**Background**

We bring surgical equipment and technicians to orthopaedic clinics by the day, and we build and maintain our own machines. Surgeons want knee-implant seats, ligament tunnels and short hip-stem cavities milled to a plan made from CT data. We need a six-axis bone-milling robot arm with an air spindle, on a mobile pedestal. The control cabinet exists and stays separate.

**Goals**

- Carry 6 kg on the tool flange, centred up to 100 mm ahead of it and 60 mm off its axis.
- With the cutter upright, reach bone 300 mm beyond the pedestal's front, 0.8 to 1.1 m above the floor.
- Mill cavities 75 mm deep through a 10 mm opening, within 0.3 mm of the plan.
- Stop when the force on the tool passes 40 N.
- With the drives off, let staff move the arm off the patient by hand, one joint at a time.
- Know every joint's position at switch-on after two years unplugged.
- Let our technicians exchange any drive as a unit, without setting its gears.

**Constraints**

- Volume: 25 a year. Cost aim: €48,000 each in parts and labour, without the cabinet.
- Folded for transport: at most 1,200 mm long and 750 mm wide. Mass: at most 320 kg.
- It stands free on the theatre floor and must not tip in any working position, nor on a 10° slope when folded.
- Tool flange to ISO 9409-1-40-4-M6.
- The cabinet supplies a 325 V link for six servo amplifiers, 24 V, and air at 6 bar.
- Spindle exhaust must not reach the sterile field.
- Outside surfaces are wiped with disinfectant. No motor cables may run outside the arm.

**Design reasoning**

**What the bone and the floor ask**

I start at the cutter. A 75 mm cavity behind a 10 mm opening needs a long, thin, supported tool. I choose a 9 mm cutter head on a 4 mm shank, carried by bearings in an 8 mm sleeve. The sleeve stays thin for 88 mm behind the tip. The tip then stands 331 mm ahead of the wrist's bend axis and 71 mm off the flange axis. At the 40 N limit the wrist sees 40 N x 0.339 m = 13.6 N m, plus about 3 N m from a tool of roughly 2 kg. The 6 kg payload at its worst place asks 6 x 9.81 x 0.194 = 11.4 N m.

For reach I take two 450 mm links. The shoulder axis lies 910 mm above the floor: a 490 mm pedestal and 420 mm of base and shoulder. The foremost fixed piece is a bracket on the column, 355 mm ahead of the waist axis, so the bone lies 655 mm ahead. With the cutter upright at 1.1 m, the wrist centre is 840 mm from the shoulder axis, inside the 900 mm available.

**An arm beside its shoulder**

The upper arm could sit in a fork or hang on one side. A fork needs two bearing seats in line and blocks the arm's swing. I hang it on one side, with its reducer's output face 168 mm from the waist axis. The elbow brings the forearm back into the waist's plane. The shoulder can then swing 137.5° each way, and the reducer's own bearings carry the overhang.

Motor cables must stay inside, so axes 1 to 4 use bought hollow cycloidal reducers, each behind a spur stage. The harness is about 26 mm across and passes 32 mm bores at waist and shoulder and 28 mm at the elbow. Each motor, spur stage and reducer forms one sealed cartridge, which a technician changes whole.

Waist and shoulder each have a large drive of the same design, which saves a set of drawings and fixtures. It gives 3.2 N m x 3 x 40 x 0.85 = 326 N m. The elbow drive gives 145 N m and the roll drive 33 N m. About 55 kg of arm hangs beyond the shoulder. Stretched level with the payload, I estimate 275 N m there and 80 N m at the elbow.

The shoulder motor could just hold that alone, but it would run hot at 84 % of its rating. I add a spring balancer inside the upper arm. Two nested springs of about 40 N/mm together pull on a 46 mm crank: with the arm level, 4.0 kN x 44 mm gives about 174 N m. Near the upright it balances only part of the weight.

**A wrist that fits the forearm**

The smallest hollow reducer is 130 mm across, and the forearm ends at 104 by 124 mm. So axes 5 and 6 use 200 W motors inside the forearm, each with an 18:30 spur stage and a 52:2 worm set. That gives 0.64 x 1.67 x 0.98 x 26 x 0.6 = 16 N m at the bend. Mitre gears through the pivot turn the flange and limit it to 8 N m; the payload asks 3.5 N m.

A single-start worm would give more ratio but lock. Two starts on a 12 mm pitch diameter give a 9.5° lead angle against a friction angle of 5.7° (friction 0.1), so a hand can turn the wrist once its brake is off.

Play matters more than torque here. Shims set the worm mesh to 0.004 mm, which is 0.05 mm at the tip. The spur stage's 0.05 mm adds another 0.04 mm. Each worm has a preloaded bearing pair just behind its thread, and its ends float in needle bearings, so heat does not push it through the mesh.

**Keeping a free-standing arm on its feet**

The large drive can peak at 980 N m, and I estimate that the pedestal tips sideways at 560 N m. Holding the full peak by weight on the same feet would take 282 x 980 / 560 = 490 kg, far over the limit. Wider feet would not pass the 750 mm width. Instead the controller limits axes 1 to 3 to 30°/s and to 150 N m above gravity, which puts about 420 N m on the feet. A control fault could still release the full peak, so a separate safety-rated monitor of speed and torque must cut the link and drop the brakes before the pedestal tips; its reaction time has to be tested, and the cabinet may need a change. The jolt has to be tested too: on a sinking arm the shoulder's 4.5 N m brake grips with 4.5 x 3 x 40 = 540 N m and the balancer adds up to 174 N m, which together can lift a foot. The shoulder therefore needs a weaker brake; the level arm asks only 275 / 120 = 2.3 N m.

The chassis is a 15 mm steel plate with 60 kg of ballast plates behind the column. Four screw jacks carry it at work. One turn sets it on its castors, and ten lift the soles 23 mm clear. A switch in each leg keeps the drives off until all four jacks are down.

**Making 25 a year**

The five arm housings are A356 sand castings with walls of 6 to 9 mm. Milling them from solid would waste most of each block, and die-casting tools would never pay back. Cores form the hollow rooms, draft is 1.2° on the main walls, and only seats, joint faces and holes are machined. The upper arm's 10 mm aluminium cover screws down metal to metal, so it closes the section against twist; its gasket lies in a rebate.

The pedestal is laser-cut and rolled S235, welded. Its cover is thermoformed ABS on one tool, which takes less labour than a hand-laid laminate. The hood and round caps are printed in PA12. Wrist parts are milled and turned aluminium, with hardened stainless where seals run. Motor shafts, crank and jack screws are 42CrMo4; spur gears are 16MnCr5.

At joints 1 to 4 a recess centres the link, a diamond pin clocks it, and friction carries the torque. At the shoulder, eight M8 screws of 16 kN, which is what the cast pad bears under their heads, at 60 mm radius and friction 0.15 hold 1.15 kN m against the 980 N m peak.

**Air, wires and memory**

Supply air rises in an 8 mm tube to a coupling on the elbow, and one coaxial hose runs on to the spindle. Exhaust returns through the outer hose and a 10 mm tube to a filter under the chassis. A six-axis force sensor and a breakaway coupling sit between flange and tool.

A board in the base counts motor turns on a lithium cell: 1,500 mAh / 55 µA is three years. The cell changes from outside. A second board releases one brake at a time. It carries a rechargeable cell, stepped up to 24 V, which does this through a power cut.

**Order of assembly**

Chassis, jacks, cover and column come first. Motors, drives and balancer are built on the bench. Then follow base, shoulder, upper arm, crank, elbow, balancer and forearm. The wrist slides in with its motors already plugged to their leads, and the tool comes last. The arm's covers close for good once the harness is threaded and clamped. Two service bolts push the balancer's piston out, so it goes on and off its pins unloaded.

**Check against the brief**

- Payload 6 kg: met on motor torque by calculation; 3.5 of 8 N m at the flange and, as the mitre gears pass that on to the bend drive, up to 10.9 + 3.5 = 14.4 of 16 N m there, a margin that hangs on the worm's friction and has to be measured. The reducers' short-time ratings must cover the peaks; to be confirmed with their supplier.
- Reach: met, 840 of 900 mm at the worst height, with the wrist bent about 107° of 120°.
- Cavity: met, 88 mm deep where 75 is asked, with a 9 mm head. Longer hip stems are out of reach.
- Accuracy 0.3 mm: to be tested. Wrist play alone may reach 0.19 mm when warm and at the wheel's worst run-out. At 40 N the 8 mm sleeve bends another 40 x 88³ / (3 x 193,000 x 188) = 0.25 mm, which is too much, so a lower cutting force has to be worked out and the feed held to it.
- Stop at 40 N: to be tested. With the flange's share, the bend drive then carries up to about 20 N m, over its rating but under its 24 N m peak.
- Moving by hand: to be tested. Without the cabinet's 24 V, a power cut would leave the arm over the patient, so the cell on the brake board then releases the brakes. A bridge in the cabinet's power plug closes the cell's circuit, so it works only while that plug is in: the resistors that let a released joint sink slowly are in the cabinet, and without them the arm would fall. The cell gives 1.1 Ah x 3.2 V x 0.85 = 3.0 W h; all six brakes, a minute each, take 2.15 A x 24 V / 60 = 0.9 W h. After long storage it needs an hour and a half on the cabinet before the first patient.
- Position memory: met, three years by calculation from a fresh cell against two; one that has run for over a year must be changed before such storage.
- Drive exchange: met for axes 1 to 4; missed in the wrist, where new worm sets need shimming. There the technicians exchange the whole wrist as one unit: with the tool off, four screws and two motor plugs free it, and the new one's counts are set at the zero marks. Read to 0.2 mm at 48 mm radius, the marks can leave the tip 0.2 x 339 / 48 = 1.4 mm out, so after any exchange of a drive or wrist the arm is calibrated again before its next patient. One spare wrist, shimmed beforehand at the bench, would be kept for this and adds to the cost; the buyer has yet to agree to it.
- Size folded: met, about 1,070 by 666 mm of 1,200 by 750. Mass: met, 282 of 320 kg, estimated.
- Tipping: missed under a control fault or a hard braking until the monitor and the weaker brake are worked out; otherwise to be tested. I estimate a margin of 560 to 420 N m at work, and 13° folded on the castors. Nothing yet keeps it from rolling on a 10° slope: it pulls downhill with 282 x 9.81 x sin 10° = 480 N, and the jacks that park it take about ten turns each to reach the floor, so the castors need brakes worked through their swivels by one pedal outside the skirts; castors of that kind, as low as these, have to be found. Levers on the wheels would strike the skirts and legs, and castors set further in would eat into the 13°.
- Flange: met, four M6 on a 40 mm circle. Exhaust path: met, out under the chassis, 0.7 m below the lowest bone. Inside cables: met, the motor leads end in the forearm. Cabinet supplies: 325 V, 24 V and 6 bar serve, but whether the cabinet has 3 A at 24 V, resolver inputs and the braking resistors is still to be asked.
- Wiping down: drives and covers are sealed, but 1.5 mm gaps stay open round joints 1 to 4; to be tested with the disinfectant.
- Cost: not costed, so the €48,000 stays open until quotes are in. Sand castings, the shared large drive, bought reducers and the formed cover serve it.

Three weak spots remain. The outer balancer spring works at over 900 MPa at full travel against about 935 allowed, so its fatigue life has to be worked out. The hose narrows both rolls to ±120° and the bend to between −70° and +120°. Axes 4 to 6 have no buffers, only software limits; they need hard stops.

Still missing from the model that follows, and needed before release: the monitor, the weaker shoulder brake, the castor brakes and the stops of axes 4 to 6.

design.py (build123d, millimetres) builds the pieces and their assembly, and ends with product, the parts list, where each made piece names the folder of its shop programs. Its other words: bodies: what moves as one, the first standing still; joins: how the copies of a body hold; joints: a tree, each at 0 in the pose drawn; loops: pins that close a linkage; couples: gears, screws, belts and cables; springs: their two ends; cables: drawn only; order: each copy with the way it comes from, and how far; show: about six seconds of the product at work; yearly: how many are made in a year; spec: the ratings, loads, sizes and flows of such a product; drives: what moves each axis; tools: tool points with their payload; tolerances: datums, sizes and fits that matter, by piece. Part 1 of 5:

FILE: design.py
import math
from collections import defaultdict
from functools import cache
from types import SimpleNamespace as Sizes

from build123d import *


# ---------------------------------------------------------------- axes
MOUNT_Z = 490  # the arm's foot above the floor
SHOULDER_Z, UPPER_ARM, FOREARM, FLANGE_Z = 420, 450, 450, 85
ARM_Y = -168  # output faces of reducers 2 and 3, beside the waist axis
WAIST_Z, ROLL_Z = 256, 144  # output faces of reducers 1 and 4
POSE = {"waist": 18, "shoulder": 23, "elbow": 75, "forearm roll": -41, "wrist bend": 67, "flange roll": -30}
TRAVEL = {"waist": (-160, 160), "shoulder": (-137.5, 137.5), "elbow": (-142.5, 142.5), "forearm roll": (-270, 270), "wrist bend": (-105, 120), "flange roll": (-270, 270)}
SPEED = {"waist": 236, "shoulder": 200, "elbow": 286, "forearm roll": 401, "wrist bend": 320, "flange roll": 580}
PAYLOAD_KG = 6
# Those speeds are the arm's own, bolted down. The free-standing pedestal tips sideways at 560 N m, so on it the controller holds axes 1 to 3
# to this speed, and their amplifiers to this torque over what gravity asks, which puts 420 N m at most on the feet
PEDESTAL_LIMITS = {"speed": 30, "torque_over_gravity": 150}
# The arm is folded like this before the jacks are raised. On its castors, trailing inward, the robot then tips at 13 degrees or 290 N m;
# the jacks are its parking brake, and their switches keep the drives off until all four are down
TRANSPORT_POSE = {"waist": 0, "shoulder": -30, "elbow": 135, "forearm roll": 0, "wrist bend": 60, "flange roll": 0}
MARK_D, MARK_DEPTH = 3, 1  # a dimple on each side of every joint; a pair lines up at the joint's zero

# ---------------------------------------------------------------- standard sizes and fits
PITCH = {2.5: 0.45, 3: 0.5, 4: 0.7, 5: 0.8, 6: 1, 8: 1.25, 10: 1.5, 12: 1.75, 20: 2.5}
TAP_DRILL = {2.5: 2.05, 3: 2.5, 4: 3.3, 5: 4.2, 6: 5, 8: 6.8, 10: 8.5, 12: 10.2, 20: 17.5}
CLEAR = {2.5: 2.9, 3: 3.4, 4: 4.5, 5: 5.5, 6: 6.6, 8: 9, 10: 11, 12: 13.5}
HEAD = {2.5: 4.5, 3: 5.5, 4: 7, 5: 8.5, 6: 10, 8: 13, 10: 16, 12: 18}
COUNTERBORE = {2.5: 5, 3: 6.5, 4: 8, 5: 10, 6: 11, 8: 15, 10: 18, 12: 20}
# Inner rings are pressed onto k5 seats and floating outer rings slide in H7; both are drawn at the nominal size
BEARINGS = {"71800": (10, 19, 5), "688": (8, 16, 5), "6900": (10, 22, 6), "6000": (10, 26, 8), "6002": (15, 32, 9), "6004": (20, 42, 12), "6904": (20, 37, 9), "6805": (25, 37, 7)}
KEYS = {8: (2, 1.2, 1), 10: (3, 1.8, 1.4), 12: (4, 2.5, 1.8), 14: (5, 3, 2.3), 42: (6, 3.5, 2.8)}  # DIN 6885 by shaft, smaller on the tube: width, depth in the shaft, depth in the hub
DIAMOND_LAND, DIAMOND_WIDTH = 0.25, 0.75  # a diamond pin's head, as shares of its diameter
SPRING_PIN_WALL, SPRING_PIN_SLIT = 1, 0.5  # ISO 8752, 5 mm
DRILL_POINT = 140
LIGHT_PRESS, SLIP = 0.02, 0.04  # on the shaft's diameter; a light press centres without play, and a slip fit has room for retaining compound
COVER_PRESS, RING_PRESS, CUP_PRESS = 0.05, 0.01, 0.03  # the roll cover in its recess, and the bearing in its N7 seat there; a drawn cup is this much over size until its bore closes it
PINION_PRESS = 0.0025  # of the diameter, between ground faces
BOND, GRIP = 0.02, 0.01  # the play of a bearing that is set in retaining compound, and the grip of a collet or a sprung knob
DRAFT, CAST_BLEND = 1.2, 4
CORD, GLAND_WIDTH, GLAND_DEPTH = 2, 2.7, 1.55  # O-rings in the drives
GASKET, GASKET_GAP = 1, 0.85
COVER_GASKET, COVER_GAP = 1.5, 1  # closed-cell silicone sponge under the covers of upper arm and elbow, and the gap that it is squeezed to
OIL_PLUG_M, OIL_PLUG_L, OIL_PLUG_HEAD = 8, 8, (12, 3)  # DIN 908, M8 x 1

# ---------------------------------------------------------------- pedestal
# Half of each plan, as corners (x, y, radius) from the front to the back.
DECK_PLAN = [(-200, 0, 230), (-308, -200, 60), (-308, -332, 58), (-168, -332, 58), (-68, -222, 170), (678, -222, 85), (725, 0, 700)]
COLUMN_PLAN = [(-158, -64, 100), (-100, -130, 50), (100, -130, 50), (158, -64, 100)]
CHASSIS_Z, CHASSIS_T = 98, 15
CHASSIS_TOP = CHASSIS_Z + CHASSIS_T
SKIRT_INSET, SKIRT_T, SKIRT_Z, SKIRT_FRONT_Z = 4.5, 3, 45, 66
BEAD_Z, BEAD_TOP, BEAD_STEP, BEAD_ROUND = 104, 116, 5, 6
DECK_TOP, DECK_CROWN_X, DECK_CROWN_R, DECK_CAMBER_R, DECK_EDGE_R, DECK_DRAFT, DECK_T = 208, 250, 6500, 2500, 38, 5, 3.2
COLLAR_Z, COLLAR_TOP, COLLAR_DRAFT, COLLAR_BLEND = 180, 222, 12, 14
DECK_BUTTON_X, DECK_BUTTON_R, DECK_BUTTON_RISE = 365, 80, 2.5
BLOCK_X, BLOCK_SIZE = (120, 520), (50, 24, 28)
BLOCK_Y = 198
JACKS = [(-243, -272), (-243, 272), (622, -157), (622, 157)]
LEG_D, LEG_FOOT_D, LEG_Z, LEG_SPIGOT = 100, 76, 30, 40
RAM_D, RAM_TOP, RAM_PLAY, RAM_THREAD, SOLE_T = 60, 62, 0.2, 30, 3
JACK_M, JACK_LIFT, JACK_DROP, JACK_NECK, JACK_COLLAR, JACK_HEX, JACK_TOP = 20, 25, 4, 16, (30, 6), (13, 14), 140
THRUST_WASHER, JACK_CLIP, GUIDE_SCREW, GUIDE_DOG, GUIDE_Z, KEY_HOLE = (16.3, 30, 1.5), (12, 23, 1.3), (8, 16), (5.5, 4), 52, 22
FILTER_AT, FILTER_M, FILTER_SIZE = (0, 40), 16, (50, 30)  # the spindle's exhaust leaves under the chassis
SWITCH_M, SWITCH_L, SWITCH_GAP, SWITCH_Z, SWITCH_ANGLE = 8, 30, 0.5, 64.5, 40  # it sees the ram's top as the sole leaves the floor; the angle is from the guide screw
GLAND_AT, GLAND_M, GLAND_SIZE, SWITCH_LEAD = (0, -40), 16, (20, 5, 20), 3  # the switches' leads enter the column here; flats, hexagon and height
CASTORS = [(-160, -190), (-160, 190), (480, -146), (480, 146)]  # each can just swivel inside the skirts and legs
CASTOR_PLATE, CASTOR_HOLES, CASTOR_H, CASTOR_TRAIL, WHEEL_D, WHEEL_W = 76, 56, 96, 28, 75, 28
CASTOR_TURNS = (0, 0, -90, -90)
BALLAST_X, BALLAST_SIZE, BALLAST_COUNT = 400, (420, 300, 20), 3  # counterweight to the outstretched arm
BALLAST_BOLTS = [(BALLAST_X + x, y) for x, y in ((-150, -110), (-150, 110), (180, 0))]
COLUMN_T, COLUMN_TOP_T, COLUMN_FOOT_T, COLUMN_BORE = 4, 20, 15, 150
COLUMN_BOLTS = [(x, y) for x in (-70, 0, 70) for y in (-105, 105)]
BRACKET_TIP, BRACKET_TOP, BRACKET_TIP_Z, BRACKET_ROOT_Z, BRACKET_W = -355, 478, 387, 337, 50
BRACKET_SCREW = [(-243, 390)]  # it closes the thread for a fixture
BRACKET_BOLTS_Z = (360, 405, 450)

# ---------------------------------------------------------------- drives 1 to 4
# z runs along the axis from the reducer's output face; the motor lies toward +x.
LARGE = Sizes(name="Large", od=216, body=176, chamber=180, flange=(-36, -48), back=-53, floor=-74, seat=-86, bolt=(8, 65), bolt_r=100, bolt_count=10,
              out=150, out_t=26, out_bolt=(8, 30), out_r=60, out_count=8, module=1.5, teeth=(20, 60), gear=(-54, -66), hub=52, gear_bolt=(5, 16), gear_r=35,
              tube=(45, 32), pin=16, stop_r=97, stop=(16, 33), buffer=(15, 8), stops=("waist", "shoulder"), ratio=40, rated=380, grams=(5200, 3100, 2300),
              motor=Sizes(od=84, stator=72, rotor=40, stack=68, front=16, pilot=44, bolt=(5, 20), bolt_r=29, end=14, bearings=("6004", "6000"), seal=(20, 35, 6),
                          brake=(68, 22), brake_r=26, screw=3, watts=1000, torque=3.2, grams=(1250, 330, 520), lead=8))
MEDIUM = Sizes(name="Medium", od=166, body=132, chamber=138, flange=(-32, -42), back=-46, floor=-63, seat=-72, bolt=(6, 50), bolt_r=77, bolt_count=10,
               out=116, out_t=22, out_bolt=(6, 25), out_r=48, out_count=8, module=1.25, teeth=(19, 57), gear=(-47, -57), hub=40, gear_bolt=(4, 12), gear_r=26,
               tube=(32, 28), pin=12, stop_r=74, stop=(14, 26), buffer=(12, 6), stops=("elbow",), ratio=30, rated=170, grams=(2300, 1500, 1100),
               motor=Sizes(od=66, stator=56, rotor=31, stack=68, front=14, pilot=34, bolt=(4, 16), bolt_r=22, end=10, bearings=("6002", "6000"), seal=(15, 26, 6),
                           brake=(52, 20), brake_r=20, screw=2.5, watts=600, torque=1.9, grams=(760, 190, 270), lead=7.5))
SMALL = Sizes(name="Small", od=130, body=102, chamber=106, flange=(-26, -34), back=-37, floor=-50, seat=-60, bolt=(5, 45), bolt_r=60, bolt_count=8,
              out=84, out_t=20, out_bolt=(6, 25), out_r=33, out_count=6, module=1, teeth=(24, 48), gear=(-38, -46), hub=28, gear_bolt=(3, 10), gear_r=18,
              tube=(22, 19), stops=(), ratio=30, rated=60, grams=(1100, 700, 400),
              motor=Sizes(od=46, stator=36, rotor=20, stack=52, front=12, pilot=28, bolt=(3, 16), bolt_r=17, end=8, bearings=("6000", "688"), seal=(10, 22, 6),
                          brake=(35, 16), brake_r=14.5, screw=2.5, watts=200, torque=0.64, grams=(260, 60, 100), lead=7))
CASE_FRONT, LINK_FACE, COLLAR_END = -4, -3, -4.5  # reducer case, driven link and housing, below the output face
PAD_T, SEAT_T, SPOT_FACE = 14, 16, 14  # a link's pad on the output, the ring that a drive is bolted to, and the seat of a head on the pad
DOWEL_D, DOWEL_L, CASE_DOWEL_D, CASE_SCREW, TUBE_PLAY = 6, 16, 5, (4, 20), 0.6
OUTPUT_PIN, CASE_PIN = (DOWEL_D, 20, 7.5), (CASE_DOWEL_D, DOWEL_L, 8)  # the diamond pins that clock a link and a reducer: diameter, length, head
STOP_PIN_L, STOP_PIN_TIP, STOP_TOP, BUFFER_Z, BUFFER_STUD = 50, -22, -6, -13.5, (4, 6)
TUBE_FLANGE, TUBE_SPIGOT, TUBE_GLAND_Z, TUBE_BOLT, TUBE_BOLT_R, TUBE_END = (78, 7), (40, 10), -5.5, (6, 16), 31, 6
MOTOR_PILOT_H, SHIELD_SPIGOT, SHIELD_T, MOTOR_CAP_T, SOCKET_M, SOCKET_THREAD, LEAD_HOLE = 3, 4, 18, 11, 16, 4, 4.8
WINDING_L, WINDING_GAP, STACK_SHOULDER = 8, 3, 1  # the end windings stand this far from the housing; only the laminations touch it
WAVE_WASHERS, WAVE_GAP = {26: (21, 25.7), 16: (13, 15.8)}, 1  # by the bearing's seat: inside, outside
RESOLVER = (21, 11, 6)  # size 08: outside, width, bore
SOCKET_D, SOCKET_Z, SOCKET_REACH, PLUG_M, PLUG_THREAD, MOTOR_PLUG, MOTOR_LUG_REACH = 20, 13, 21, 17, 10, (19, 42), 6
BACKLASH, GEAR_EFFICIENCY, OVERLOAD = 0.1, 0.85, 3

# ---------------------------------------------------------------- base
BASE_R, BASE_WALL, FOOT_H = 118, 8, 35
RAMP, RAMP_LEAN = [(-128, FOOT_H), (0, 150), (45, FOOT_H)], 5.4  # gussets on the foot, seen from the side
FOOT_BOLTS, FOOT_DOWELS, FOOT_SEAT = [(-140, 0), (88, -108), (88, 108)], [(-100, -98), (-100, 98)], 22
PORT_X, PORT_Z, PORT_DEPTH, PORT_BOSS, PORT_OPENING, PORT_PLATE = 126, 94, 32, (128, 156), (96, 88), (124, 112, 6)
PORT_SCREWS = [(u, v) for u in (-55, 55) for v in (-48, 48)]
SELECTOR_AT = (-30, 18)
BUTTON_AT, POWER_AT, SIGNAL_AT, AIR_AT, EARTH_AT = (6, 34), (15, -24), (-28, -24), (41, -9), (-6.5, -5)
HARNESS_M, AIR_M, AIR_TUBE, EXHAUST_TUBE, LUG_REACH, LUG_H = 32, 10, (8, 6), (10, 8), 8, 10
KNOB_D, KNOB_Z, KNOB_SHAFT, KNOB_FLAT = 28, 44, 6, 1.5
BOARD_AT, BOARD_SIZE, BOARD_SPACER = (0, 20), (86, 44, 1.6), 30
BOARD_HOLES, BOARD_PLUGS = [(u, v) for u in (-38, 38) for v in (-17, 17)], [(-20, 17), (21, 17)]
COUNTER_PLUGS = [(-24, 17), (16, 15.5), (-20, -16)]  # supply and data, resolvers, cell
BATTERY, BATTERY_HOLDER, BATTERY_FLOOR = (18.4, 65), (77, 21, 12.5), 1.5  # an 18650 cell on the brake board, which releases the brakes in a power cut
CELL, CELL_AT, HOLDER_M, HOLDER_BACK, HOLDER_HEAD, HOLDER_CAP = (17, 34.5), (21, 13), 22, 22, (26, 4), (22, 6, 6)  # CR123A; the cap's thread, its length, and the grip
TYPE_PLATE_AT, TYPE_PLATE, TYPE_PLATE_SCREWS = (-38, 20), (66, 38, 2), [(-27, 0), (27, 0)]  # on the gusset, from its foot

# ---------------------------------------------------------------- shoulder
SHOULDER_HALF, SHOULDER_CORNER, SHOULDER_BOTTOM, SHOULDER_BELLY, SHOULDER_TOP, SHOULDER_WALL = 122, 45, 284, 326, 548, 8
SHOULDER_CROWN, SHOULDER_EDGE, HOOD_ROUND, HOOD_WALL = 7, 20, 88, 3.5
SHOULDER_COLLAR_R, SHOULDER_FLOOR, SHOULDER_HOLE = 118, 16, 70
HOOD_Y, HOOD_SLOPE = -75, 45  # where the hood's slanted seam meets the top
LEDGE_X, LEDGE_T = 97, 16
HOOD_SCREWS = [(x, s, 90 - math.copysign(90, x)) for x in (-105, 105) for s in (40, 205)] + [(0, 14, -90), (0, 263, 90)]  # across, down the seam, and the way to the wall
HOOD_GASKET, HOOD_GAP, HOOD_RIM, HOOD_COLLAR = (2, 7), 1.4, 8, 8.5  # closed-cell silicone sponge, thickness and width; collars round the screws stop the squeeze at 30 %
HOOD_SEAM = [(0, 0.5, 350), (121.5, 12, 24), (121.5, 273, 56), (0, 276.5, 100)]  # half of the gasket's outline

# ---------------------------------------------------------------- upper arm; w runs outward from the output faces
ARM_R, ARM_RIM_W, ARM_FLOOR, ARM_WALL, ARM_EDGE_R, ARM_COVER_T = (136, 99), 80, 8, 9, 8, 10
ARM_REBATE = COVER_GAP  # the gasket lies in it, and the cover is screwed down hard on the bosses, where it closes the arm's section
ARM_HOLES = (102, 56)
ARM_RIBS, ARM_RIB_T = [(66, 45), (40, 405)], 7
CAP_R, CAP_RIM, CAP_DOME, CAP_WALL, CAP_OPENING_R, CAP_SCREW_R = (120, 90), 5, 9, 3, (92, 62), (106, 76)
CAP_SPIGOT, CAP_CORD, CAP_GLAND, CAP_GLAND_Z = 8, 3, (2.5, 4), -4  # the gland is radial: depth, width
CAP_NOTCH = (5, 12, 1.5)  # two under each rim take a screwdriver, which levers the cap off its O-ring
ARM_EARTH_AT = (-37, UPPER_ARM - 37)
COVER_SCREW_R, COVER_SCREW_ANGLES = (112, 81), ((-50, 10, 170, 230), (-40, 40, 140, 220))
LOOP_R, LOOP_CLIP = 84, 200  # the harness goes round the crank pin's sweep, and is clipped at this angle
CLIPS, CLIP_D, CLIP_W, CLIP_TAB = [(-84, 170), (-68, 300)], 28, 45, 22

# ---------------------------------------------------------------- balancer
# 40 N/mm on this crank give 56 N m at 23 degrees and 174 N m with the arm level; gravity asks 95 and 180 with the tool on.
# The crank is set back by its lead, which carries the forearm's share over the working range.
CRANK_R, CRANK_LEAD, CRANK_W, CRANK_ARM_W, CRANK_SEAT, CRANK_HUB, CRANK_BOSS = 46, 10, (1, 32.8), 23, 42, 62, 26
CRANK_EARS, CRANK_SLIT, CRANK_SCREW, CRANK_SCREW_AT, CRANK_KEY = (41, 24), 2, (10, 45), (-30, 22), (16, 25)  # the ears' reach and half width; the key's middle and length
ACCESS_PLUG, ACCESS_REACH, ACCESS_ANGLE = (12, 10), 130, 23  # at this shoulder angle a driver reaches the crank's screw through the arm's rear wall; a sunk set screw closes the hole
PIVOT_Z, BALANCER_W, PIVOT_D, PIVOT_TOP, PIVOT_PIN_L, PIVOT_SCREW, PIVOT_WASHER = 375, 42, 16, 50.5, 45, (8, 16), (8.4, 24, 2)
EYE_D, EYE_W, EYE_BORE, EYE_REACH, BUSH_FLANGE = 30, 16, 18, 34, (24, 1)  # the bushes are lined with PTFE and run dry, at 22 MPa at most
CAN_D, CAN_BORE, CAN_M, CAN_PITCH, CAN_TOP, CAN_L, PLUG_L, PLUG_FLANGE, JACKING_M, JACKING_R = 70, 65, 67, 1.5, 24, 263, 10, 5, 8, 26
PISTON_T, PISTON_HUB, PISTON_GAP, ROD_D, ROD_GUIDE_D, ROD_M, ROD_THREAD, STROKE = 8, (30, 8), 2, 12, 20, 10, 14, 87
SPRINGS = {"Outer spring": (8.5, 63, 12.5, 275), "Inner spring": (6, 44, 18, 273)}  # wire, outside, active coils, free length
SPRING_WIRE, SPRING_TENSILE = "oil-tempered VDSiCr to EN 10270-2", {"Outer spring": 1670, "Inner spring": 1760}  # MPa; both springs are stress-relieved, shot-peened and set solid
SPRING_PILOT, SPRING_GUIDE = (45.5, 2), (31, 21, 135)  # the inner spring stands on the outer one's two pilots, and a tube keeps it from buckling

# ---------------------------------------------------------------- elbow and forearm; x is up and z forward
ELBOW_X, ELBOW_Y, ELBOW_Z = (-97, 92), (-102, 80), (-93, 88)
ELBOW_CORNER, ELBOW_EDGE, ELBOW_WALL, ELBOW_COLLAR_R, ELBOW_COVER_EDGE, ELBOW_COVER_T, ELBOW_FLAT = 18, 10, 7, 92, 3, 5, 1.4
ELBOW_SCREWS = [(-89, -40), (-89, 72), (65, 67), (65, -78)]  # y, z
FIXTURE_HOLES, FIXTURE_PLUG = [(28, 28), (-28, -28)], (8, 6)  # the casting is bolted down through its three blind walls, and flush set screws close the holes
HOSE_PORT, HOSE_PORT_M, HOSE_RISE, HOSE_OUT, HOSE_D = (76, -73), 20, 24, 15, 18  # x, z
# The hose is 870 long and bows out sideways, within the upper arm's width. While it is on, the controller keeps the wrist within these angles,
HOSE_BOW = [((109, -171, 97), (0.1, -0.53, 0.84)), ((116, -250, 235), (-0.11, -0.33, 0.94)), ((68, -250, 386), (-0.44, 0.4, 0.8))]  # place and heading
HOSE_LIMITS, HOSE_SLEEVE = {"forearm roll": (-120, 120), "wrist bend": (-70, 120), "flange roll": (-120, 120)}, 55  # the sensor's lead leaves the hose this far behind the spindle
HOSE_TAILS = {"exhaust": (-4.5, 0), "air": (5, 1), "sensor": (1.5, -6.5)}
FOREARM_Z, FOREARM_R, FOREARM_ROOT, FOREARM_END, FOREARM_WALL, FOREARM_FLANGE = (89.5, 340), (86, 78), (178, 176), (104, 124), 6, 14
FOREARM_HOLE, FOREARM_SEAT_D, FOREARM_RELIEF = 40, 110, 2
COIL_BEND, COIL_PITCH, COIL_TURNS = 24, 15.5, 2.25  # the service coil of the wrist's leads

# ---------------------------------------------------------------- wrist; the origin is the wrist centre
FOREARM_FACE, PLATE_T = FOREARM_Z[1] - FOREARM, 7
FORK_BACK = FOREARM_FACE + PLATE_T
CHEEK_R, CHEEK_Y, CHEEK_TAPER_Z, THROAT_Z, THROAT_R, FORK_CHAMFER = 48, (26.5, 57), (-88, -55), -61, 6.5, 3
FORK_BOLTS, FORK_BOLT_SEAT, FILLER_AT = [(x, y) for x in (-43, 43) for y in (-14, 14)], -70, (13, 14)
# A ground duplex worm and a throated wheel, bought as a matched set: 16 N m press the flanks with 340 MPa, and the peak with 415.
# The lead angle of 9.5 degrees gives 0.6 at a friction of 0.1, and lets a hand turn the wrist once its brake is released.
WORM_MODULE, WORM_STARTS, WORM_D, WORM_L, WORM_EFFICIENCY = 1, 2, 12, 22, 0.6
WHEEL_TEETH, WHEEL_D_OUT, WHEEL_Y, WHEEL_WEB, WHEEL_PILOT = 52, 54.8, (38.5, 47.5), (42, 40.5), 8  # the web: diameter, inner face
# A preloaded pair just behind the thread locates each worm, and both its ends float in needle bearings, so that the fork's growth with heat adds no play
WORM_BEARING, WORM_PAIR_Z, WORM_SHIM, WORM_NUT = "71800", -24, (16, 18.9, 1), (15, 13, 6, 0.75)  # the nut: outside, flats, height, pitch
WORM_SHANK, WORM_COLLAR, WORM_BORES, WORM_NOSE_Z, NEEDLES = 9, 12.5, (15, 22.5), 14.5, (6, 10, 6)  # the bores ahead of the pair and behind it
RETAINER_M, RETAINER_NOSE, RETAINER_THREAD, RETAINER_SLOT = 22, 9, 9, (3, 2)
WRIST_MODULE, WRIST_TEETH = 1, (18, 30)  # the spur stage ahead of each worm
# Shims set the worms and the mitre gears to this play at their tightest place. With the spur stage, the cutter's tip has 0.1 mm of play there,
# 0.14 when the wrist is 20 K warmer, and up to 0.05 more where the wheel's run-out of 0.005 opens the mesh.
WORM_BACKLASH, WRIST_BACKLASH, MITRE_BACKLASH = 0.004, 0.05, 0.01
WORM_AT = ((WORM_D + WORM_MODULE * WHEEL_TEETH) / 2, sum(WHEEL_Y) / 2)
WORM_PITCH, WORM_RATIO, WRIST_CENTRES = math.pi * WORM_MODULE, WHEEL_TEETH // WORM_STARTS, WRIST_MODULE * sum(WRIST_TEETH) / 2
WORM_LEAD = WORM_STARTS * WORM_PITCH
WRIST_MOTOR_AT = (WORM_AT[0] - 0.8 * WRIST_CENTRES, WORM_AT[1] - 0.6 * WRIST_CENTRES)
PLATE_SPIGOT, PLATE_LOBE, PLATE_CORNER = (74, 107, 3), 10.5, 10
PLATE_SCREWS, PLATE_DOWELS = [(31, 8), (-8, 47), (-31, -8), (8, -47)], [(29, -27), (-29, 27)]
PLATE_DOWEL_POSITION = 0.02  # the diameter of the zone that each dowel hole lies in
GEAR_POCKET = (16.6, 21, 14)  # round the worm's gear, round the motor's pinion, depth
CHAMBER_D, CHAMBER_Y, SIDE_COVER_D, SIDE_COVER_T, SIDE_SCREW_R, HUB_BOLT_R, PIVOT_SEAL = 57, 38, 78, 4, 33.5, 8, (25, 33, 4)
HUB_CORD, HUB_GLAND, JACKING_SCREW = 1, (22, 25, 0.75), (4, 4)  # an O-ring under the bend hub, outside its bolts; two set screws push the roll cover out
KNUCKLE_R, KNUCKLE_Y, KNUCKLE_FACE, KNUCKLE_POCKET, HUB_DEPTH = 32, 26, 28, (18.5, 17), 2  # the pocket: toward the bend wheel it ends sooner
MITRE_MODULE, MITRE_TEETH, MITRE_FACE, MITRE_Z, MITRE_BORE, MITRE_SHIM, MITRE_TORQUE = 1.5, 20, 6, (10, 19), 10, (10.1, 12.5, 0.5), 8
# Needles carry the roll shaft behind its mitre gear, on a hard journal that is ground to suit the pressed-in cup; a ball bearing in the roll cover locates it
ROLL_NEEDLES, ROLL_NEEDLE_PLAY, ROLL_BEARING = (12, 16, 10), 0.01, "6900"
WRIST_OVERLOAD = 1.5  # what the bronze wheels and the mitre gears bear; the amplifiers are limited to it
NOSE_D, NOSE_END, NOSE_FLANGE_T, NOSE_PILOT, NOSE_BOLTS = 50, 74, 7, (46, 3), [(x, y) for x in (-26, 26) for y in (-20, 20)]
REAR_BEARING, NOSE_BEARING_Z, NOSE_BORE, SPACER_L, SEAL, LOCKNUT = "6904", (61, 40), 40, 9, (28, 40, 5), (20, 32, 9.5)  # the bore takes the nut's socket
FLANGE_D, FLANGE_T, FLANGE_BORE, FLANGE_BOLT_R = 50, 10, (25, 5), 20  # ISO 9409-1-40-4-M6

# ---------------------------------------------------------------- tool
SENSOR, BREAKAWAY, SENSOR_BOLT_R, POST_BOLT_R = (64, 30), (58, 43), 22, 23
DISC_Z = FLANGE_Z + SENSOR[1] + BREAKAWAY[1]
DISC_D, DISC_T, POST_D, POST_H, POST_FLAT = 84, 7, 36, 50, 11
SPINDLE_OFFSET, SPINDLE_Z, SPINDLE_TILT, SPINDLE_D, SPINDLE_BACK, SPINDLE_NOSE = 60, 190, -15, 30, -52, 50
CLAMP_T, CLAMP_R, CLAMP_FOOT, CLAMP_SLIT, CLAMP_EAR, CLAMP_BOLTS = 20, 21, 26, 2, 30, (-7, 7)
TOOL_DOWEL, TOOL_DOWEL_AT, CLAMP_DOWELS = (4, 10), (25, 22.5), [(-9.5, -6.5), (9.5, 6.5)]  # radius and angle of the dowels that clock breakaway and post
CLAMP_PIN = (*TOOL_DOWEL, TOOL_DOWEL[1] / 2)  # the clamp's second pin is a diamond pin
SLEEVE_M, SLEEVE_D, SLEEVE_STEP, SLEEVE_END = 12, 8, 58, 122
CUTTER_D, CUTTER_SHANK, CUTTER_HEAD, CUTTER_TIP = 9, 4, 20, 146  # the head is wider than the sleeve, which follows it 88 mm into the bone

ADD, CUT, KEEP = Mode.ADD, Mode.SUBTRACT, Mode.INTERSECT
CENTRE = [(0, 0)]


# ================================================================ sketches and features
def polar(radius, angle):
    return (radius * math.cos(math.radians(angle)), radius * math.sin(math.radians(angle)))


def ring_of(radius, count, start=0):
    return [polar(radius, start + k * 360 / count) for k in range(count)]


def polygon(points):
    return Face(Wire.make_polygon(points))


def disc(radius, at=(0, 0)):
    return Pos(*at) * Face(Wire.make_circle(radius))


def whole(half):
    """A plan that is symmetric about the x axis, counter-clockwise."""
    return half + [(x, -y, r) for x, y, r in reversed(half) if y]


def corner_arcs(corners, inset=0):
    """The arcs that round a counter-clockwise polygon: start, middle, end, radius, angle (+ is convex)."""
    arcs = []
    for before, (x, y, r), after in zip(corners[-1:] + corners, corners, corners[1:] + corners[:1]):
        a, b = math.atan2(y - before[1], x - before[0]), math.atan2(after[1] - y, after[0] - x)
        swing = (b - a + math.pi) % math.tau - math.pi
        side = math.copysign(1, swing)
        inward = lambda t: Vector(-math.sin(t), math.cos(t)) * side
        centre = Vector(x, y) + inward(a + swing / 2) * (r / math.cos(swing / 2))
        radius = r - side * inset
        arcs.append((*(centre - inward(a + swing * f) * radius for f in (0, 0.5, 1)), radius, math.degrees(swing)))
    return arcs


def rounded(corners, inset=0):
    arcs, edges = corner_arcs(corners, inset), []
    for arc, following in zip(arcs, arcs[1:] + arcs[:1]):
        edges += [Edge.make_three_point_arc(*arc[:3]), Edge.make_line(arc[2], following[0])]
    return Face(Wire(edges))


def oblong(width, height, radius, at=(0, 0)):
    return rounded([(at[0] + i * width / 2, at[1] + j * height / 2, radius) for i, j in ((-1, -1), (1, -1), (1, 1), (-1, 1))])


def belt(a, ra, b, rb):
    """The outline round two circles."""
    way, spread = math.degrees(math.atan2(b[1] - a[1], b[0] - a[0])), math.degrees(math.acos((ra - rb) / math.dist(a, b)))
    first = [Vector(a) + polar(ra, way + t) for t in (spread, 180, -spread)]
    second = [Vector(b) + polar(rb, way + t) for t in (-spread, 0, spread)]
    return Face(Wire([Edge.make_three_point_arc(*first), Edge.make_line(first[2], second[0]), Edge.make_three_point_arc(*second), Edge.make_line(second[2], first[0])]))


def half_section(profile):
    """Corners (diameter, z) or (diameter, z, chamfer) of a turned piece, as points (radius, z)."""
    points, section = [Vector(p[0] / 2, p[1]) for p in profile], []
    for k, (corner, here) in enumerate(zip(profile, points)):
        ends = [here + (points[j % len(points)] - here).normalized() * corner[2] for j in (k - 1, k + 1)] if len(corner) > 2 else [here]
        section += [(p.X, p.Y) for p in ends]
    return section


def turn(profile, at=Plane.XY, mode=ADD):
    revolve(at * polygon([(r, 0, z) for r, z in half_section(profile)]), Axis(at.origin, at.z_dir), mode=mode)


def prism(sketch, z0, z1, at=Plane.XY, mode=ADD, taper=0):
    """The sketch from z0 to z1; with a taper it narrows on the way."""
    face = sketch if (sketch.normal_at().Z > 0) == (z1 > z0) else -sketch
    extrude(at.offset(z0) * face, abs(z1 - z0), taper=taper, mode=mode)


def rod(d, z0, z1, at=Plane.XY, spots=CENTRE, mode=ADD):
    with Locations(at.offset((z0 + z1) / 2)), Locations(*spots):
        Cylinder(d / 2, abs(z1 - z0), mode=mode)


def bore(d, z0, z1, at=Plane.XY, spots=CENTRE):
    rod(d, z0, z1, at, spots, CUT)


def holes(profile, at, spots):
    with Locations(at), Locations(*spots):
        add(Solid.revolve(polygon([(r, 0, z) for r, z in half_section(profile)]), 360, Axis.Z), mode=CUT)


def drill_tip(d):
    return d / 2 / math.tan(math.radians(DRILL_POINT / 2))


def drilled(d, depth, at, spots=CENTRE):
    holes([(0, 0), (d, 0), (d, -depth), (0, -depth - drill_tip(d))], at, spots)


def tapped(m, depth, at, spots=CENTRE):
    """Blind threads below the plane; the tap drill goes two pitches deeper."""
    core, deep = TAP_DRILL[m], depth + 2 * PITCH[m]
    holes([(0, 0), (m, 0), (m, -depth), (core, -depth), (core, -deep), (0, -deep - drill_tip(core))], at, spots)


def counterbored(m, sink, through, at, spots):
    holes([(0, 0), (COUNTERBORE[m], 0), (COUNTERBORE[m], -sink), (CLEAR[m], -sink), (CLEAR[m], -through), (0, -through)], at, spots)


def countersunk(m, through, at, spots):
    holes([(0, 0), (2.24 * m, 0), (CLEAR[m], (CLEAR[m] - 2.24 * m) / 2), (CLEAR[m], -through), (0, -through)], at, spots)


def zero_marks(name):
    for at in ZERO_MARKS[name]:
        drilled(MARK_D, MARK_DEPTH + 0.5, at.offset(0.5))


def blend(part):
    """Rounds the inside corners of a casting."""
    corners = []
    for edge in part.edges():
        normals = [face.normal_at(edge @ 0.5) for face in part.faces() if edge in face.edges()]
        if len(normals) == 2 and normals[0].dot(normals[1]) < 0.95 and part.is_inside(edge @ 0.5 + (normals[0] - normals[1]).normalized() * 0.3):
            corners.append(edge)
    fillet(corners, CAST_BLEND)


def flipped(plane):
    return Plane(plane.origin, x_dir=plane.x_dir, z_dir=-plane.z_dir)


def over(spots):
    """The same spots, seen from the flipped plane."""
    return [(x, -y) for x, y in spots]


def key_plane(d):
    return Plane((d / 2 - KEYS[d][1], 0, 0), x_dir=(0, 0, 1), z_dir=(1, 0, 0))


def key_outline(d, middle, length):
    width = KEYS[d][0]
    return belt((middle - (length - width) / 2, 0), width / 2, (middle + (length - width) / 2, 0), width / 2)


def key_seat(d, middle, length):
    prism(key_outline(d, middle, length), 0, d, key_plane(d), CUT)


def keyway(d, z0, z1):
    width, _, depth = KEYS[d]
    prism(polygon([(0, -width / 2), (d / 2 + depth, -width / 2), (d / 2 + depth, width / 2), (0, width / 2)]), z0, z1, mode=CUT)


def flank(module, teeth, count, backlash=BACKLASH):
    """Radii and half angles of an involute tooth of 20 degrees, from the base or root circle to the tip."""
    pitch_r = module * teeth / 2
    base_r, involute = pitch_r * math.cos(math.radians(20)), lambda a: math.tan(a) - a
    first = max(base_r, pitch_r - 1.25 * module)
    radii = [first + (pitch_r + module - first) * (k / (count - 1)) ** 1.5 for k in range(count)]
    half = (math.pi * module - backlash) / 4 / pitch_r + involute(math.radians(20))
    return [(r, math.degrees(half - involute(math.acos(min(base_r / r, 1))))) for r in radii]


def gear_outline(module, teeth, backlash):
    """A tooth points along +x."""
    side, root, step, edges = flank(module, teeth, 5, backlash), module * (teeth / 2 - 1.25), 360 / teeth, []
    for k in range(teeth):
        rise, fall = [polar(r, k * step - a) for r, a in side], [polar(r, k * step + a) for r, a in reversed(side)]
        feet = [polar(root, k * step + a) for a in (-side[0][1], side[0][1], step / 2, step - side[0][1])]
        edges += [Edge.make_spline([Vector(p) for p in points]) for points in (rise, fall)]
        edges += [Edge.make_three_point_arc(rise[-1], polar(side[-1][0], k * step), fall[0]), Edge.make_three_point_arc(*feet[1:])]
        if side[0][0] > root:
            edges += [Edge.make_line(feet[0], rise[0]), Edge.make_line(fall[-1], feet[1])]
    return Face(Wire(edges))


def toothed(module, teeth, z0, z1, backlash=BACKLASH):
    extrude(Pos(0, 0, z0) * gear_outline(module, teeth, backlash), z1 - z0, dir=(0, 0, 1))


def keyed_gear(module, teeth, d, z0, z1, backlash=BACKLASH):
    toothed(module, teeth, z0, z1, backlash)
    turn([(0, z0), (d + 0.6, z0), (d, z0 + 0.3), (d, z1 - 0.3), (d + 0.6, z1), (0, z1)], mode=CUT)
    keyway(d, z0, z1)


# ================================================================ standard parts
def socket(m, top):
    prism(polygon(ring_of(0.47 * m, 6)), top - 0.5 * m, top, mode=CUT)


@cache
def make_screw(standard, m, length):
    """ISO 4762, 7380 or 10642; the origin is the face that bears on the work, or the top of a countersunk head."""
    tip = min(0.6, 0.12 * m)
    with BuildPart() as screw:
        if standard == "ISO4762":
            turn([(0, -length), (m, -length, tip), (m, 0), (HEAD[m], 0), (HEAD[m], m, m / 10), (0, m)])
            socket(m, m)
        elif standard == "ISO7380":
            head = m * (1.9 if m < 6 else 1.75)
            turn([(0, -length), (m, -length, tip), (m, 0), (head, 0), (head, 0.1 * m), (1.5 * m, 0.38 * m), (0.85 * m, 0.55 * m), (0, 0.55 * m)])
            socket(0.75 * m, 0.55 * m)
        else:
            turn([(0, -length), (m, -length, tip), (m, -0.62 * m), (2.24 * m, 0), (0, 0)])
            socket(0.75 * m, 0)
    return screw.part


def make_set_screw(m, length):
    with BuildPart() as screw:
        turn([(0, -length), (m, -length, 0.12 * m), (m, 0), (0, 0)])
        socket(0.6 * m, 0)
    return screw.part


@cache
def make_dowel(d, length):
    with BuildPart() as dowel:
        turn([(0, 0), (d, 0, d / 10), (d, length, d / 10), (0, length)])
    return dowel.part


def make_diamond_pin(d, length, head):
    """The shank stands on z = 0. Only the head's two lands at +y and -y touch its hole, so that it gives way along x."""
    half_land, half_width, reach = DIAMOND_LAND * d / 2, DIAMOND_WIDTH * d / 2, (d - SLIP) / 2
    land_y = math.sqrt(reach**2 - half_land**2)
    relief = [(half_land, -d), (d, -d), (d, d), (half_land, d), (half_land, land_y), (half_width, 0), (half_land, -land_y)]
    with BuildPart() as pin:
        turn([(0, -head), (2 * reach, -head, d / 10), (2 * reach, length - head, d / 10), (0, length - head)])
        for side in (-1, 1):
            prism(polygon([(side * x, y) for x, y in relief]), -head, 0, mode=CUT)
    return pin.part


def make_spring_pin(d, length):
    """ISO 8752, as its hole closes it; free, it is a tenth larger. The slit faces +y."""
    bore_d = d - 2 * SPRING_PIN_WALL
    with BuildPart() as pin:
        turn([(bore_d, 0), (d, 0, d / 10), (d, length, d / 10), (bore_d, length)])
        prism(oblong(SPRING_PIN_SLIT, d, SPRING_PIN_SLIT / 4, (0, d / 2)), 0, length, mode=CUT)
    return pin.part


@cache
def make_ring(inside, outside, width):
    with BuildPart() as ring:
        turn([(inside, 0), (outside, 0), (outside, width), (inside, width)])
    return ring.part


def make_oil_plug():
    head, height = OIL_PLUG_HEAD
    with BuildPart() as plug:
        turn([(0, -OIL_PLUG_L), (OIL_PLUG_M, -OIL_PLUG_L, 0.6), (OIL_PLUG_M, 0), (head, 0), (head, height, 0.4), (0, height)])
        socket(5, height)
    return plug.part


def make_insert():
    with BuildPart() as insert:
        turn([(6, 0), (7, 0), (7, -10), (6, -10)])
    return insert.part


def race(name):
    inside, outside, _ = BEARINGS[name]
    return inside + 0.32 * (outside - inside)


def bonded_seat(name):
    return BEARINGS[name][1] + BOND


def make_inner_ring(name):
    return make_ring(BEARINGS[name][0], race(name), BEARINGS[name][2])


def make_outer_ring(name):
    inside, (_, outside, width) = race(name) + 0.04, BEARINGS[name]
    with BuildPart() as ring:
        turn([(inside, 0), (outside, 0, 0.6), (outside, width, 0.6), (inside, width)])
    return ring.part


@cache
def make_o_ring(inside, cord):
    with BuildPart() as ring:
        Torus((inside + cord) / 2, cord / 2)
    return ring.part


@cache
def make_key(d, length):
    with BuildPart() as key:
        prism(key_outline(d, 0, length), 0, KEYS[d][0], key_plane(d))
    return key.part


# ================================================================ pedestal
DECK, COLUMN = whole(DECK_PLAN), whole(COLUMN_PLAN)
CHASSIS_INSET = SKIRT_INSET + SKIRT_T
BLOCKS = [(x, y) for x in BLOCK_X for y in (-BLOCK_Y, BLOCK_Y)]
CASTOR_PATTERN = [(i * CASTOR_HOLES / 2, j * CASTOR_HOLES / 2) for i in (-1, 1) for j in (-1, 1)]
CASTOR_BOLTS = [(x + u, y + v) for x, y in CASTORS for u, v in CASTOR_PATTERN]
SIDE = Plane.XZ  # x as it is, y up, z toward -y
FRONT = Plane((COLUMN_PLAN[0][0], 0, 0), x_dir=(0, 1, 0), z_dir=(1, 0, 0))
BRACKET_BOLTS = [(0, z) for z in BRACKET_BOLTS_Z]


def make_chassis_plate():
    with BuildPart() as plate:
        prism(rounded(DECK, CHASSIS_INSET), CHASSIS_Z, CHASSIS_TOP)
        for d, spots in ((LEG_SPIGOT + 0.5, JACKS), (CLEAR[10], COLUMN_BOLTS), (CLEAR[6], BLOCKS), (8, CASTOR_BOLTS), (12, BALLAST_BOLTS), (FILTER_M, [FILTER_AT]), (GLAND_M, [GLAND_AT])):
            bore(d, CHASSIS_Z, CHASSIS_TOP, spots=spots)
    return plate.part


def skirt_seam():
    """The two skirts meet behind each front horn: the place on the -y side, and the way across the band there."""
    horn, hollow = corner_arcs(DECK, SKIRT_INSET)[3:5]
    along = (hollow[0] - horn[2]).normalized()
    return (horn[2] + hollow[0]) / 2, Vector(along.Y, -along.X)


def skirt(z0, mode):
    seam, outward = skirt_seam()
    half = [tuple(seam - outward * 20)[:2], tuple(seam + outward * 20)[:2], (seam.X + 20, -400), (800, -400)]
    prism(rounded(DECK, SKIRT_INSET), z0, CHASSIS_TOP)
    prism(rounded(DECK, CHASSIS_INSET), z0, CHASSIS_TOP, mode=CUT)
    prism(polygon(half + over(half)[::-1]), z0, CHASSIS_TOP, mode=mode)


def make_front_skirt():
    with BuildPart() as band:
        skirt(SKIRT_FRONT_Z, CUT)
    return band.part


def make_rear_skirt():
    with BuildPart() as band:
        skirt(SKIRT_Z, KEEP)
    return band.part


# A jack: the screw turns under the leg's roof and moves a ram, which a guide screw keeps from turning.
COLLAR_FOOT = RAM_TOP + JACK_LIFT + 1
LEG_ROOF, LEG_TOP = COLLAR_FOOT + JACK_COLLAR[1] + THRUST_WASHER[2], CHASSIS_TOP + 6
JACK_TIP, JACK_CLIP_Z, JACK_THREAD_END = RAM_TOP - RAM_THREAD, LEG_TOP + 0.3, COLLAR_FOOT - 5
LEG = [(RAM_D + RAM_PLAY, LEG_Z, 1), (LEG_FOOT_D, LEG_Z, 2), (LEG_D, CHASSIS_Z - 12), (LEG_D, CHASSIS_Z), (LEG_SPIGOT, CHASSIS_Z), (LEG_SPIGOT, LEG_TOP, 1),
       (JACK_NECK, LEG_TOP), (JACK_NECK, LEG_ROOF), (JACK_COLLAR[0] + 1, LEG_ROOF), (JACK_COLLAR[0] + 1, COLLAR_FOOT), (RAM_D + RAM_PLAY, COLLAR_FOOT)]
RAM = [(JACK_M + 2, SOLE_T), (RAM_D, SOLE_T, 1), (RAM_D, RAM_TOP, 1), (JACK_M, RAM_TOP, 1.5), (JACK_M, JACK_TIP), (JACK_M + 2, JACK_TIP)]

JACK = [(0, JACK_TIP), (JACK_M, JACK_TIP, 1.8), (JACK_M, JACK_THREAD_END), (JACK_M - 3.6, JACK_THREAD_END), (JACK_M - 3.6, COLLAR_FOOT), (JACK_COLLAR[0], COLLAR_FOOT, 0.5),
        (JACK_COLLAR[0], COLLAR_FOOT + JACK_COLLAR[1]), (JACK_NECK - 0.15, COLLAR_FOOT + JACK_COLLAR[1]), (JACK_NECK - 0.15, JACK_CLIP_Z), (JACK_CLIP[0], JACK_CLIP_Z),
        (JACK_CLIP[0], JACK_CLIP_Z + JACK_CLIP[2] + 0.05), (JACK_NECK - 0.15, JACK_CLIP_Z + JACK_CLIP[2] + 0.05), (JACK_NECK - 0.15, JACK_TOP, 1.4), (0, JACK_TOP)]
GUIDE, GUIDE_FLOOR = [(0, GUIDE_Z)], RAM_D / 2 - GUIDE_DOG[1]
GUIDE_SLOT = belt((0, GUIDE_Z - JACK_LIFT), 3, (0, GUIDE_Z + JACK_DROP), 3)
SWITCH = Plane(Rot(0, 0, -SWITCH_ANGLE) * Pos(RAM_D / 2 + SWITCH_GAP, 0, SWITCH_Z) * Plane.YZ.location)
GLAND_HOLES = ring_of(SWITCH_LEAD, 4, 45)


def make_leg():
    with BuildPart() as leg:
        turn(LEG)
        bore(GUIDE_SCREW[0], 0, LEG_D, Plane.YZ, GUIDE)
        bore(SWITCH_M, -SWITCH_M, LEG_D, SWITCH)
    return leg.part


def make_jack_ram():
    with BuildPart() as ram:
        turn(RAM)
        prism(GUIDE_SLOT, GUIDE_FLOOR, RAM_D, Plane.YZ, CUT)
    return ram.part


def jack_hexagon():
    return polygon(ring_of(JACK_HEX[0] / math.sqrt(3), 6))


def make_jack_screw():
    with BuildPart() as jack:
        turn(JACK)
        prism((disc(JACK_NECK) - jack_hexagon()).face(), JACK_TOP - JACK_HEX[1], JACK_TOP, mode=CUT)
    return jack.part


def make_jack_sole():
    with BuildPart() as sole:
        rod(RAM_D - 4, 0, SOLE_T)
    return sole.part


def make_guide_screw():
    (m, length), (dog, dog_l) = GUIDE_SCREW, GUIDE_DOG
    with BuildPart() as screw:
        turn([(0, 0), (dog, 0), (dog, dog_l), (m, dog_l, 0.6), (m, length, 0.6), (0, length)])
        socket(5, length)
    return screw.part


def make_jack_clip():
    groove, outside, thickness = JACK_CLIP
    with BuildPart() as clip:
        turn([(groove, 0), (outside, 0), (outside, thickness), (groove, thickness)])
        prism(oblong(outside, 0.88 * groove, 1, (outside / 2, 0)), 0, thickness, mode=CUT)
    return clip.part


def make_jack_switch():
    with BuildPart() as switch:
        turn([(0, 0), (SWITCH_M, 0, 0.5), (SWITCH_M, SWITCH_L, 0.5), (0, SWITCH_L)])
        for side in (-1, 1):  # flats for the spanner
            prism(oblong(2, SWITCH_M, 0.5, (side * (SWITCH_M / 2 + 0.5), 0)), SWITCH_L - 6, SWITCH_L, mode=CUT)
    return switch.part


def make_cable_gland():
    flats, hexagon, height = GLAND_SIZE
    with BuildPart() as gland:
        prism(polygon(ring_of(flats / math.sqrt(3), 6)), 0, hexagon)
        turn([(0, -CHASSIS_T), (GLAND_M, -CHASSIS_T, 1), (GLAND_M, 0), (flats - 1, 0), (flats - 1, height, 3), (0, height)])
        bore(SWITCH_LEAD + 0.2, -CHASSIS_T, height, spots=GLAND_HOLES)
    return gland.part


def make_exhaust_filter():
    d, height = FILTER_SIZE
    with BuildPart() as canister:
        turn([(0, -height), (d, -height, 3), (d, 0, 1), (FILTER_M, 0), (FILTER_M, CHASSIS_T, 1), (EXHAUST_TUBE[1], CHASSIS_T), (EXHAUST_TUBE[1], CHASSIS_T + 14, 0.5), (0, CHASSIS_T + 14)])
    return canister.part


WHEEL_AT = (-CASTOR_TRAIL, WHEEL_D / 2 - CASTOR_H)


def make_castor_fork():
    with BuildPart() as fork:
        prism(belt((0, -24), 24, WHEEL_AT, 12), -WHEEL_W / 2 - 4, WHEEL_W / 2 + 4, SIDE)
        prism(oblong(140, 100, 1, (0, -68)), -WHEEL_W / 2 - 0.5, WHEEL_W / 2 + 0.5, SIDE, CUT)
        rod(10, -WHEEL_W / 2 - 6, WHEEL_W / 2 + 6, SIDE, [WHEEL_AT])
        rod(54, -16, -3)
        prism(oblong(CASTOR_PLATE, CASTOR_PLATE, 8), -3, 0)
        bore(CLEAR[8], -3, 0, spots=CASTOR_PATTERN)
    return fork.part


def make_castor_wheel():
    with BuildPart() as wheel:
        rod(WHEEL_D, -WHEEL_W / 2, WHEEL_W / 2, SIDE, [WHEEL_AT])
        fillet(wheel.edges().filter_by(GeomType.CIRCLE), 5)
        bore(10.1, -WHEEL_W, WHEEL_W, SIDE, [WHEEL_AT])
    return wheel.part


def make_ballast_plate():
    with BuildPart() as plate:
        prism(oblong(*BALLAST_SIZE[:2], 20, (BALLAST_X, 0)), 0, BALLAST_SIZE[2])
        bore(CLEAR[12] + 0.5, 0, BALLAST_SIZE[2], spots=BALLAST_BOLTS)
    return plate.part


def crown(drop):
    return Pos(DECK_CROWN_X, 0, DECK_TOP - DECK_CROWN_R) * Rot(90, 0, -90) * Solid.make_torus(DECK_CROWN_R - DECK_CAMBER_R, DECK_CAMBER_R - drop)


def on_deck(x, y):
    """The plane that touches the crown there."""
    camber = math.asin(y / DECK_CAMBER_R)
    radius = DECK_CROWN_R - DECK_CAMBER_R * (1 - math.cos(camber))
    lean = math.asin((x - DECK_CROWN_X) / radius)
    return Plane(Pos(x, y, DECK_TOP - DECK_CROWN_R + radius * math.cos(lean)) * Rot(0, math.degrees(lean), 0) * Rot(-math.degrees(camber), 0, 0))


@cache
def deck_body(wall=0):
    """The cover's outside, or the face that lies a wall further in."""
    shoulder_z, lip = BEAD_TOP + BEAD_STEP - 0.4 * wall, (BEAD_TOP - BEAD_Z) * math.tan(math.radians(DECK_DRAFT))
    collar_out = 0.6 + DECK_T + (COLLAR_TOP - COLLAR_Z) * math.tan(math.radians(COLLAR_DRAFT))
    with BuildPart() as deck:
        prism(rounded(DECK, BEAD_STEP + wall), shoulder_z, COLLAR_TOP, taper=DECK_DRAFT)
        add(crown(wall), mode=KEEP)
        fillet(deck.faces().filter_by(GeomType.TORUS).edges(), DECK_EDGE_R - wall)
        prism(rounded(COLUMN, wall - collar_out), COLLAR_Z, COLLAR_TOP, taper=COLLAR_DRAFT)
        top = deck.faces().filter_by(GeomType.TORUS).sort_by(SortBy.AREA)[-1]
        fillet(top.inner_wires()[0].edges(), COLLAR_BLEND + wall)
        loft([Pos(0, 0, z) * rounded(DECK, inset + wall) for z, inset in ((BEAD_Z, -lip), (BEAD_TOP - 0.4 * wall, 0), (shoulder_z, BEAD_STEP))], ruled=True)
        for z, radius in ((BEAD_TOP - 0.4 * wall, BEAD_ROUND + DECK_T - wall), (shoulder_z, BEAD_ROUND + wall)):
            fillet(deck.edges().filter_by_position(Axis.Z, z - 0.01, z + 0.01), radius)
        add(Solid.make_sphere(DECK_BUTTON_R - wall, Plane((DECK_BUTTON_X, 0, DECK_TOP + DECK_BUTTON_RISE - DECK_BUTTON_R)), angle1=50))
    return deck.part


def make_platform_cover():
    with BuildPart() as cover:
        add(deck_body())
        add(deck_body(DECK_T), mode=CUT)
        for jack in JACKS:  # for the jacks' key
            bore(KEY_HOLE, -2 * DECK_T, 1, on_deck(*jack))
    return cover.part


def make_deck_plug():
    under = -DECK_T - 0.3
    with BuildPart() as plug:
        turn([(0, 1), (KEY_HOLE + 3, 1, 0.8), (KEY_HOLE + 3, 0), (KEY_HOLE, 0), (KEY_HOLE, under), (KEY_HOLE + 1.4, under), (KEY_HOLE - 1, under - 3), (KEY_HOLE - 4, under - 3), (KEY_HOLE - 4, -1), (0, -1)])
    return plug.part


def block_section():
    """A block's outer face lies on the cover's inside."""
    _, width, height = BLOCK_SIZE
    wall_y = lambda z: -DECK_PLAN[-2][1] - BEAD_STEP - DECK_T - (CHASSIS_TOP + z - BEAD_TOP - BEAD_STEP + 0.4 * DECK_T) * math.tan(math.radians(DECK_DRAFT)) - BLOCK_Y
    return polygon([(-width / 2, 0), (wall_y(0), 0), (wall_y(height), height), (-width / 2, height)])


def make_cover_block():
    with BuildPart() as block:
        prism(block_section(), -BLOCK_SIZE[0] / 2, BLOCK_SIZE[0] / 2, Plane.YZ)
        bore(7, 0, 16)  # for an M6 heat-set insert
    return block.part


def make_column_shell():
    """Front and back are alike: the bracket's screws pass through one, and their key through the other."""
    with BuildPart() as shell:
        prism(rounded(COLUMN), CHASSIS_TOP + COLUMN_FOOT_T, MOUNT_Z - COLUMN_TOP_T)
        prism(rounded(COLUMN, COLUMN_T), CHASSIS_TOP, MOUNT_Z, mode=CUT)
        split(bisect_by=Plane.YZ, keep=Keep.BOTTOM)
        bore(CLEAR[8], 0, COLUMN_T, FRONT, BRACKET_BOLTS)
    return shell.part


def make_blanking_plug():
    shank, barb = CLEAR[8] - 0.3, COLUMN_T + 0.2
    with BuildPart() as plug:
        turn([(0, -1), (12, -1, 0.6), (12, 0), (shank, 0), (shank, barb), (CLEAR[8] + 1, barb), (shank - 0.5, barb + 3), (shank - 1.8, barb + 3), (shank - 1.8, 0), (0, 0)])
        for slot in ((12, 1.6), (1.6, 12)):  # four legs that spring
            prism(oblong(*slot, 0.5), 0, barb + 3, mode=CUT)
    return plug.part


def make_column_top():
    with BuildPart() as plate:
        prism(rounded(COLUMN), -COLUMN_TOP_T, 0)
        for d, spots in ((COLUMN_BORE, CENTRE), (12, FOOT_BOLTS), (8, FOOT_DOWELS)):
            bore(d, -COLUMN_TOP_T, 0, spots=spots)
    return plate.part


def make_column_foot():
    with BuildPart() as plate:
        prism(rounded(COLUMN), 0, COLUMN_FOOT_T)
        for d, spots in ((COLUMN_BORE, CENTRE), (10, COLUMN_BOLTS)):
            bore(d, 0, COLUMN_FOOT_T, spots=spots)
    return plate.part


def bracket_outline():
    root = FRONT.origin.X
    return rounded([(BRACKET_TIP, BRACKET_TIP_Z, 8), (root, BRACKET_ROOT_Z, 0.5), (root, BRACKET_TOP, 0.5), (BRACKET_TIP, BRACKET_TOP, 8)])


def make_side_bracket():
    with BuildPart() as bracket:
        prism(bracket_outline(), -BRACKET_W / 2, BRACKET_W / 2, SIDE)
        tapped(8, 20, FRONT, BRACKET_BOLTS)
        tapped(10, 19, SIDE.offset(BRACKET_W / 2), BRACKET_SCREW)
    return bracket.part


# ================================================================ drives 1 to 4
STOP_BOSS = STOP_PIN_TIP + STOP_PIN_L


def centre_distance(s):
    return s.module * sum(s.teeth) / 2


def case_bolts(s):
    """The two places beside the motor stay empty."""
    return ring_of(s.bolt_r, s.bolt_count, 180 / s.bolt_count)[1:-1]


def output_bolts(s):
    return ring_of(s.out_r, s.out_count, 180 / s.out_count)


def gear_bolts(s):
    return ring_of(s.gear_r, 4, 45)


def motor_bolts(s, at=(0, 0), angle=0):
    return [(at[0] + x, at[1] + y) for x, y in ring_of(s.motor.bolt_r, 4, 45 + angle)]


def case_screws_and_dowel(s):
    """Between the bolts: three screws hold reducer and gear case together, a diamond pin clocks the reducer on it, and a dowel clocks it in its casting."""
    step = 360 / s.bolt_count
    return [polar(s.bolt_r, angle) for angle in (2 * step, 180, -2 * step)], [polar(s.bolt_r, 180 - step)]


def tube_seal(s):
    return s.tube[0], s.tube[0] + 10, 7


def oil_plugs(s):
    """To fill and to drain."""
    return [polar(s.chamber / 2 - 10, angle) for angle in (-120, 120)]


def stop_angles(s, joint):
    """The stop pin starts opposite the motor and meets a buffer just past the joint's travel; the waist's two buffers share one block."""
    angle = 180 - TRAVEL[joint][1] - 1 - math.degrees(math.asin((s.stop[1] / 2 + s.buffer[1] + s.pin / 2) / s.stop_r))
    return (-angle, angle) if angle > 1 else (0,)


def stop_places(s, joint):
    return [Rot(0, 0, angle) * Pos(s.stop_r, 0, s.flange[0]) for angle in stop_angles(s, joint)]


def stop_floor(s):
    return s.out_bolt[1] - (s.flange[0] - s.flange[1] - 1)


def stop_dowels(s):
    return [(0, side * (s.stop[1] / 2 - 5)) for side in (-1, 1)]


def stop_ends(s):
    return [Plane((0, side * s.stop[1] / 2, BUFFER_Z - s.flange[0]), x_dir=(1, 0, 0), z_dir=(0, side, 0)) for side in (-1, 1)]


def reducer_holes(s):
    """Tapped holes of the bought reducer's three parts: size, top, depth, spot."""
    top, back = s.flange
    return {"case": [(s.out_bolt[0], top, top - back - 0.3, polar(s.stop_r, angle)) for joint in s.stops for angle in stop_angles(s, joint)],
            "output": [(s.out_bolt[0], 0, s.out_bolt[1] - PAD_T + 2, spot) for spot in output_bolts(s)],
            "input": [(s.gear_bolt[0], s.gear[0], -12, spot) for spot in gear_bolts(s)]}


def tap_reducer(s, part):
    for m, top, depth, spot in reducer_holes(s)[part]:
        bore(m, top, top - depth, spots=[spot])


def input_flange(s):
    return 2 * s.gear_r + 2 * s.gear_bolt[0]
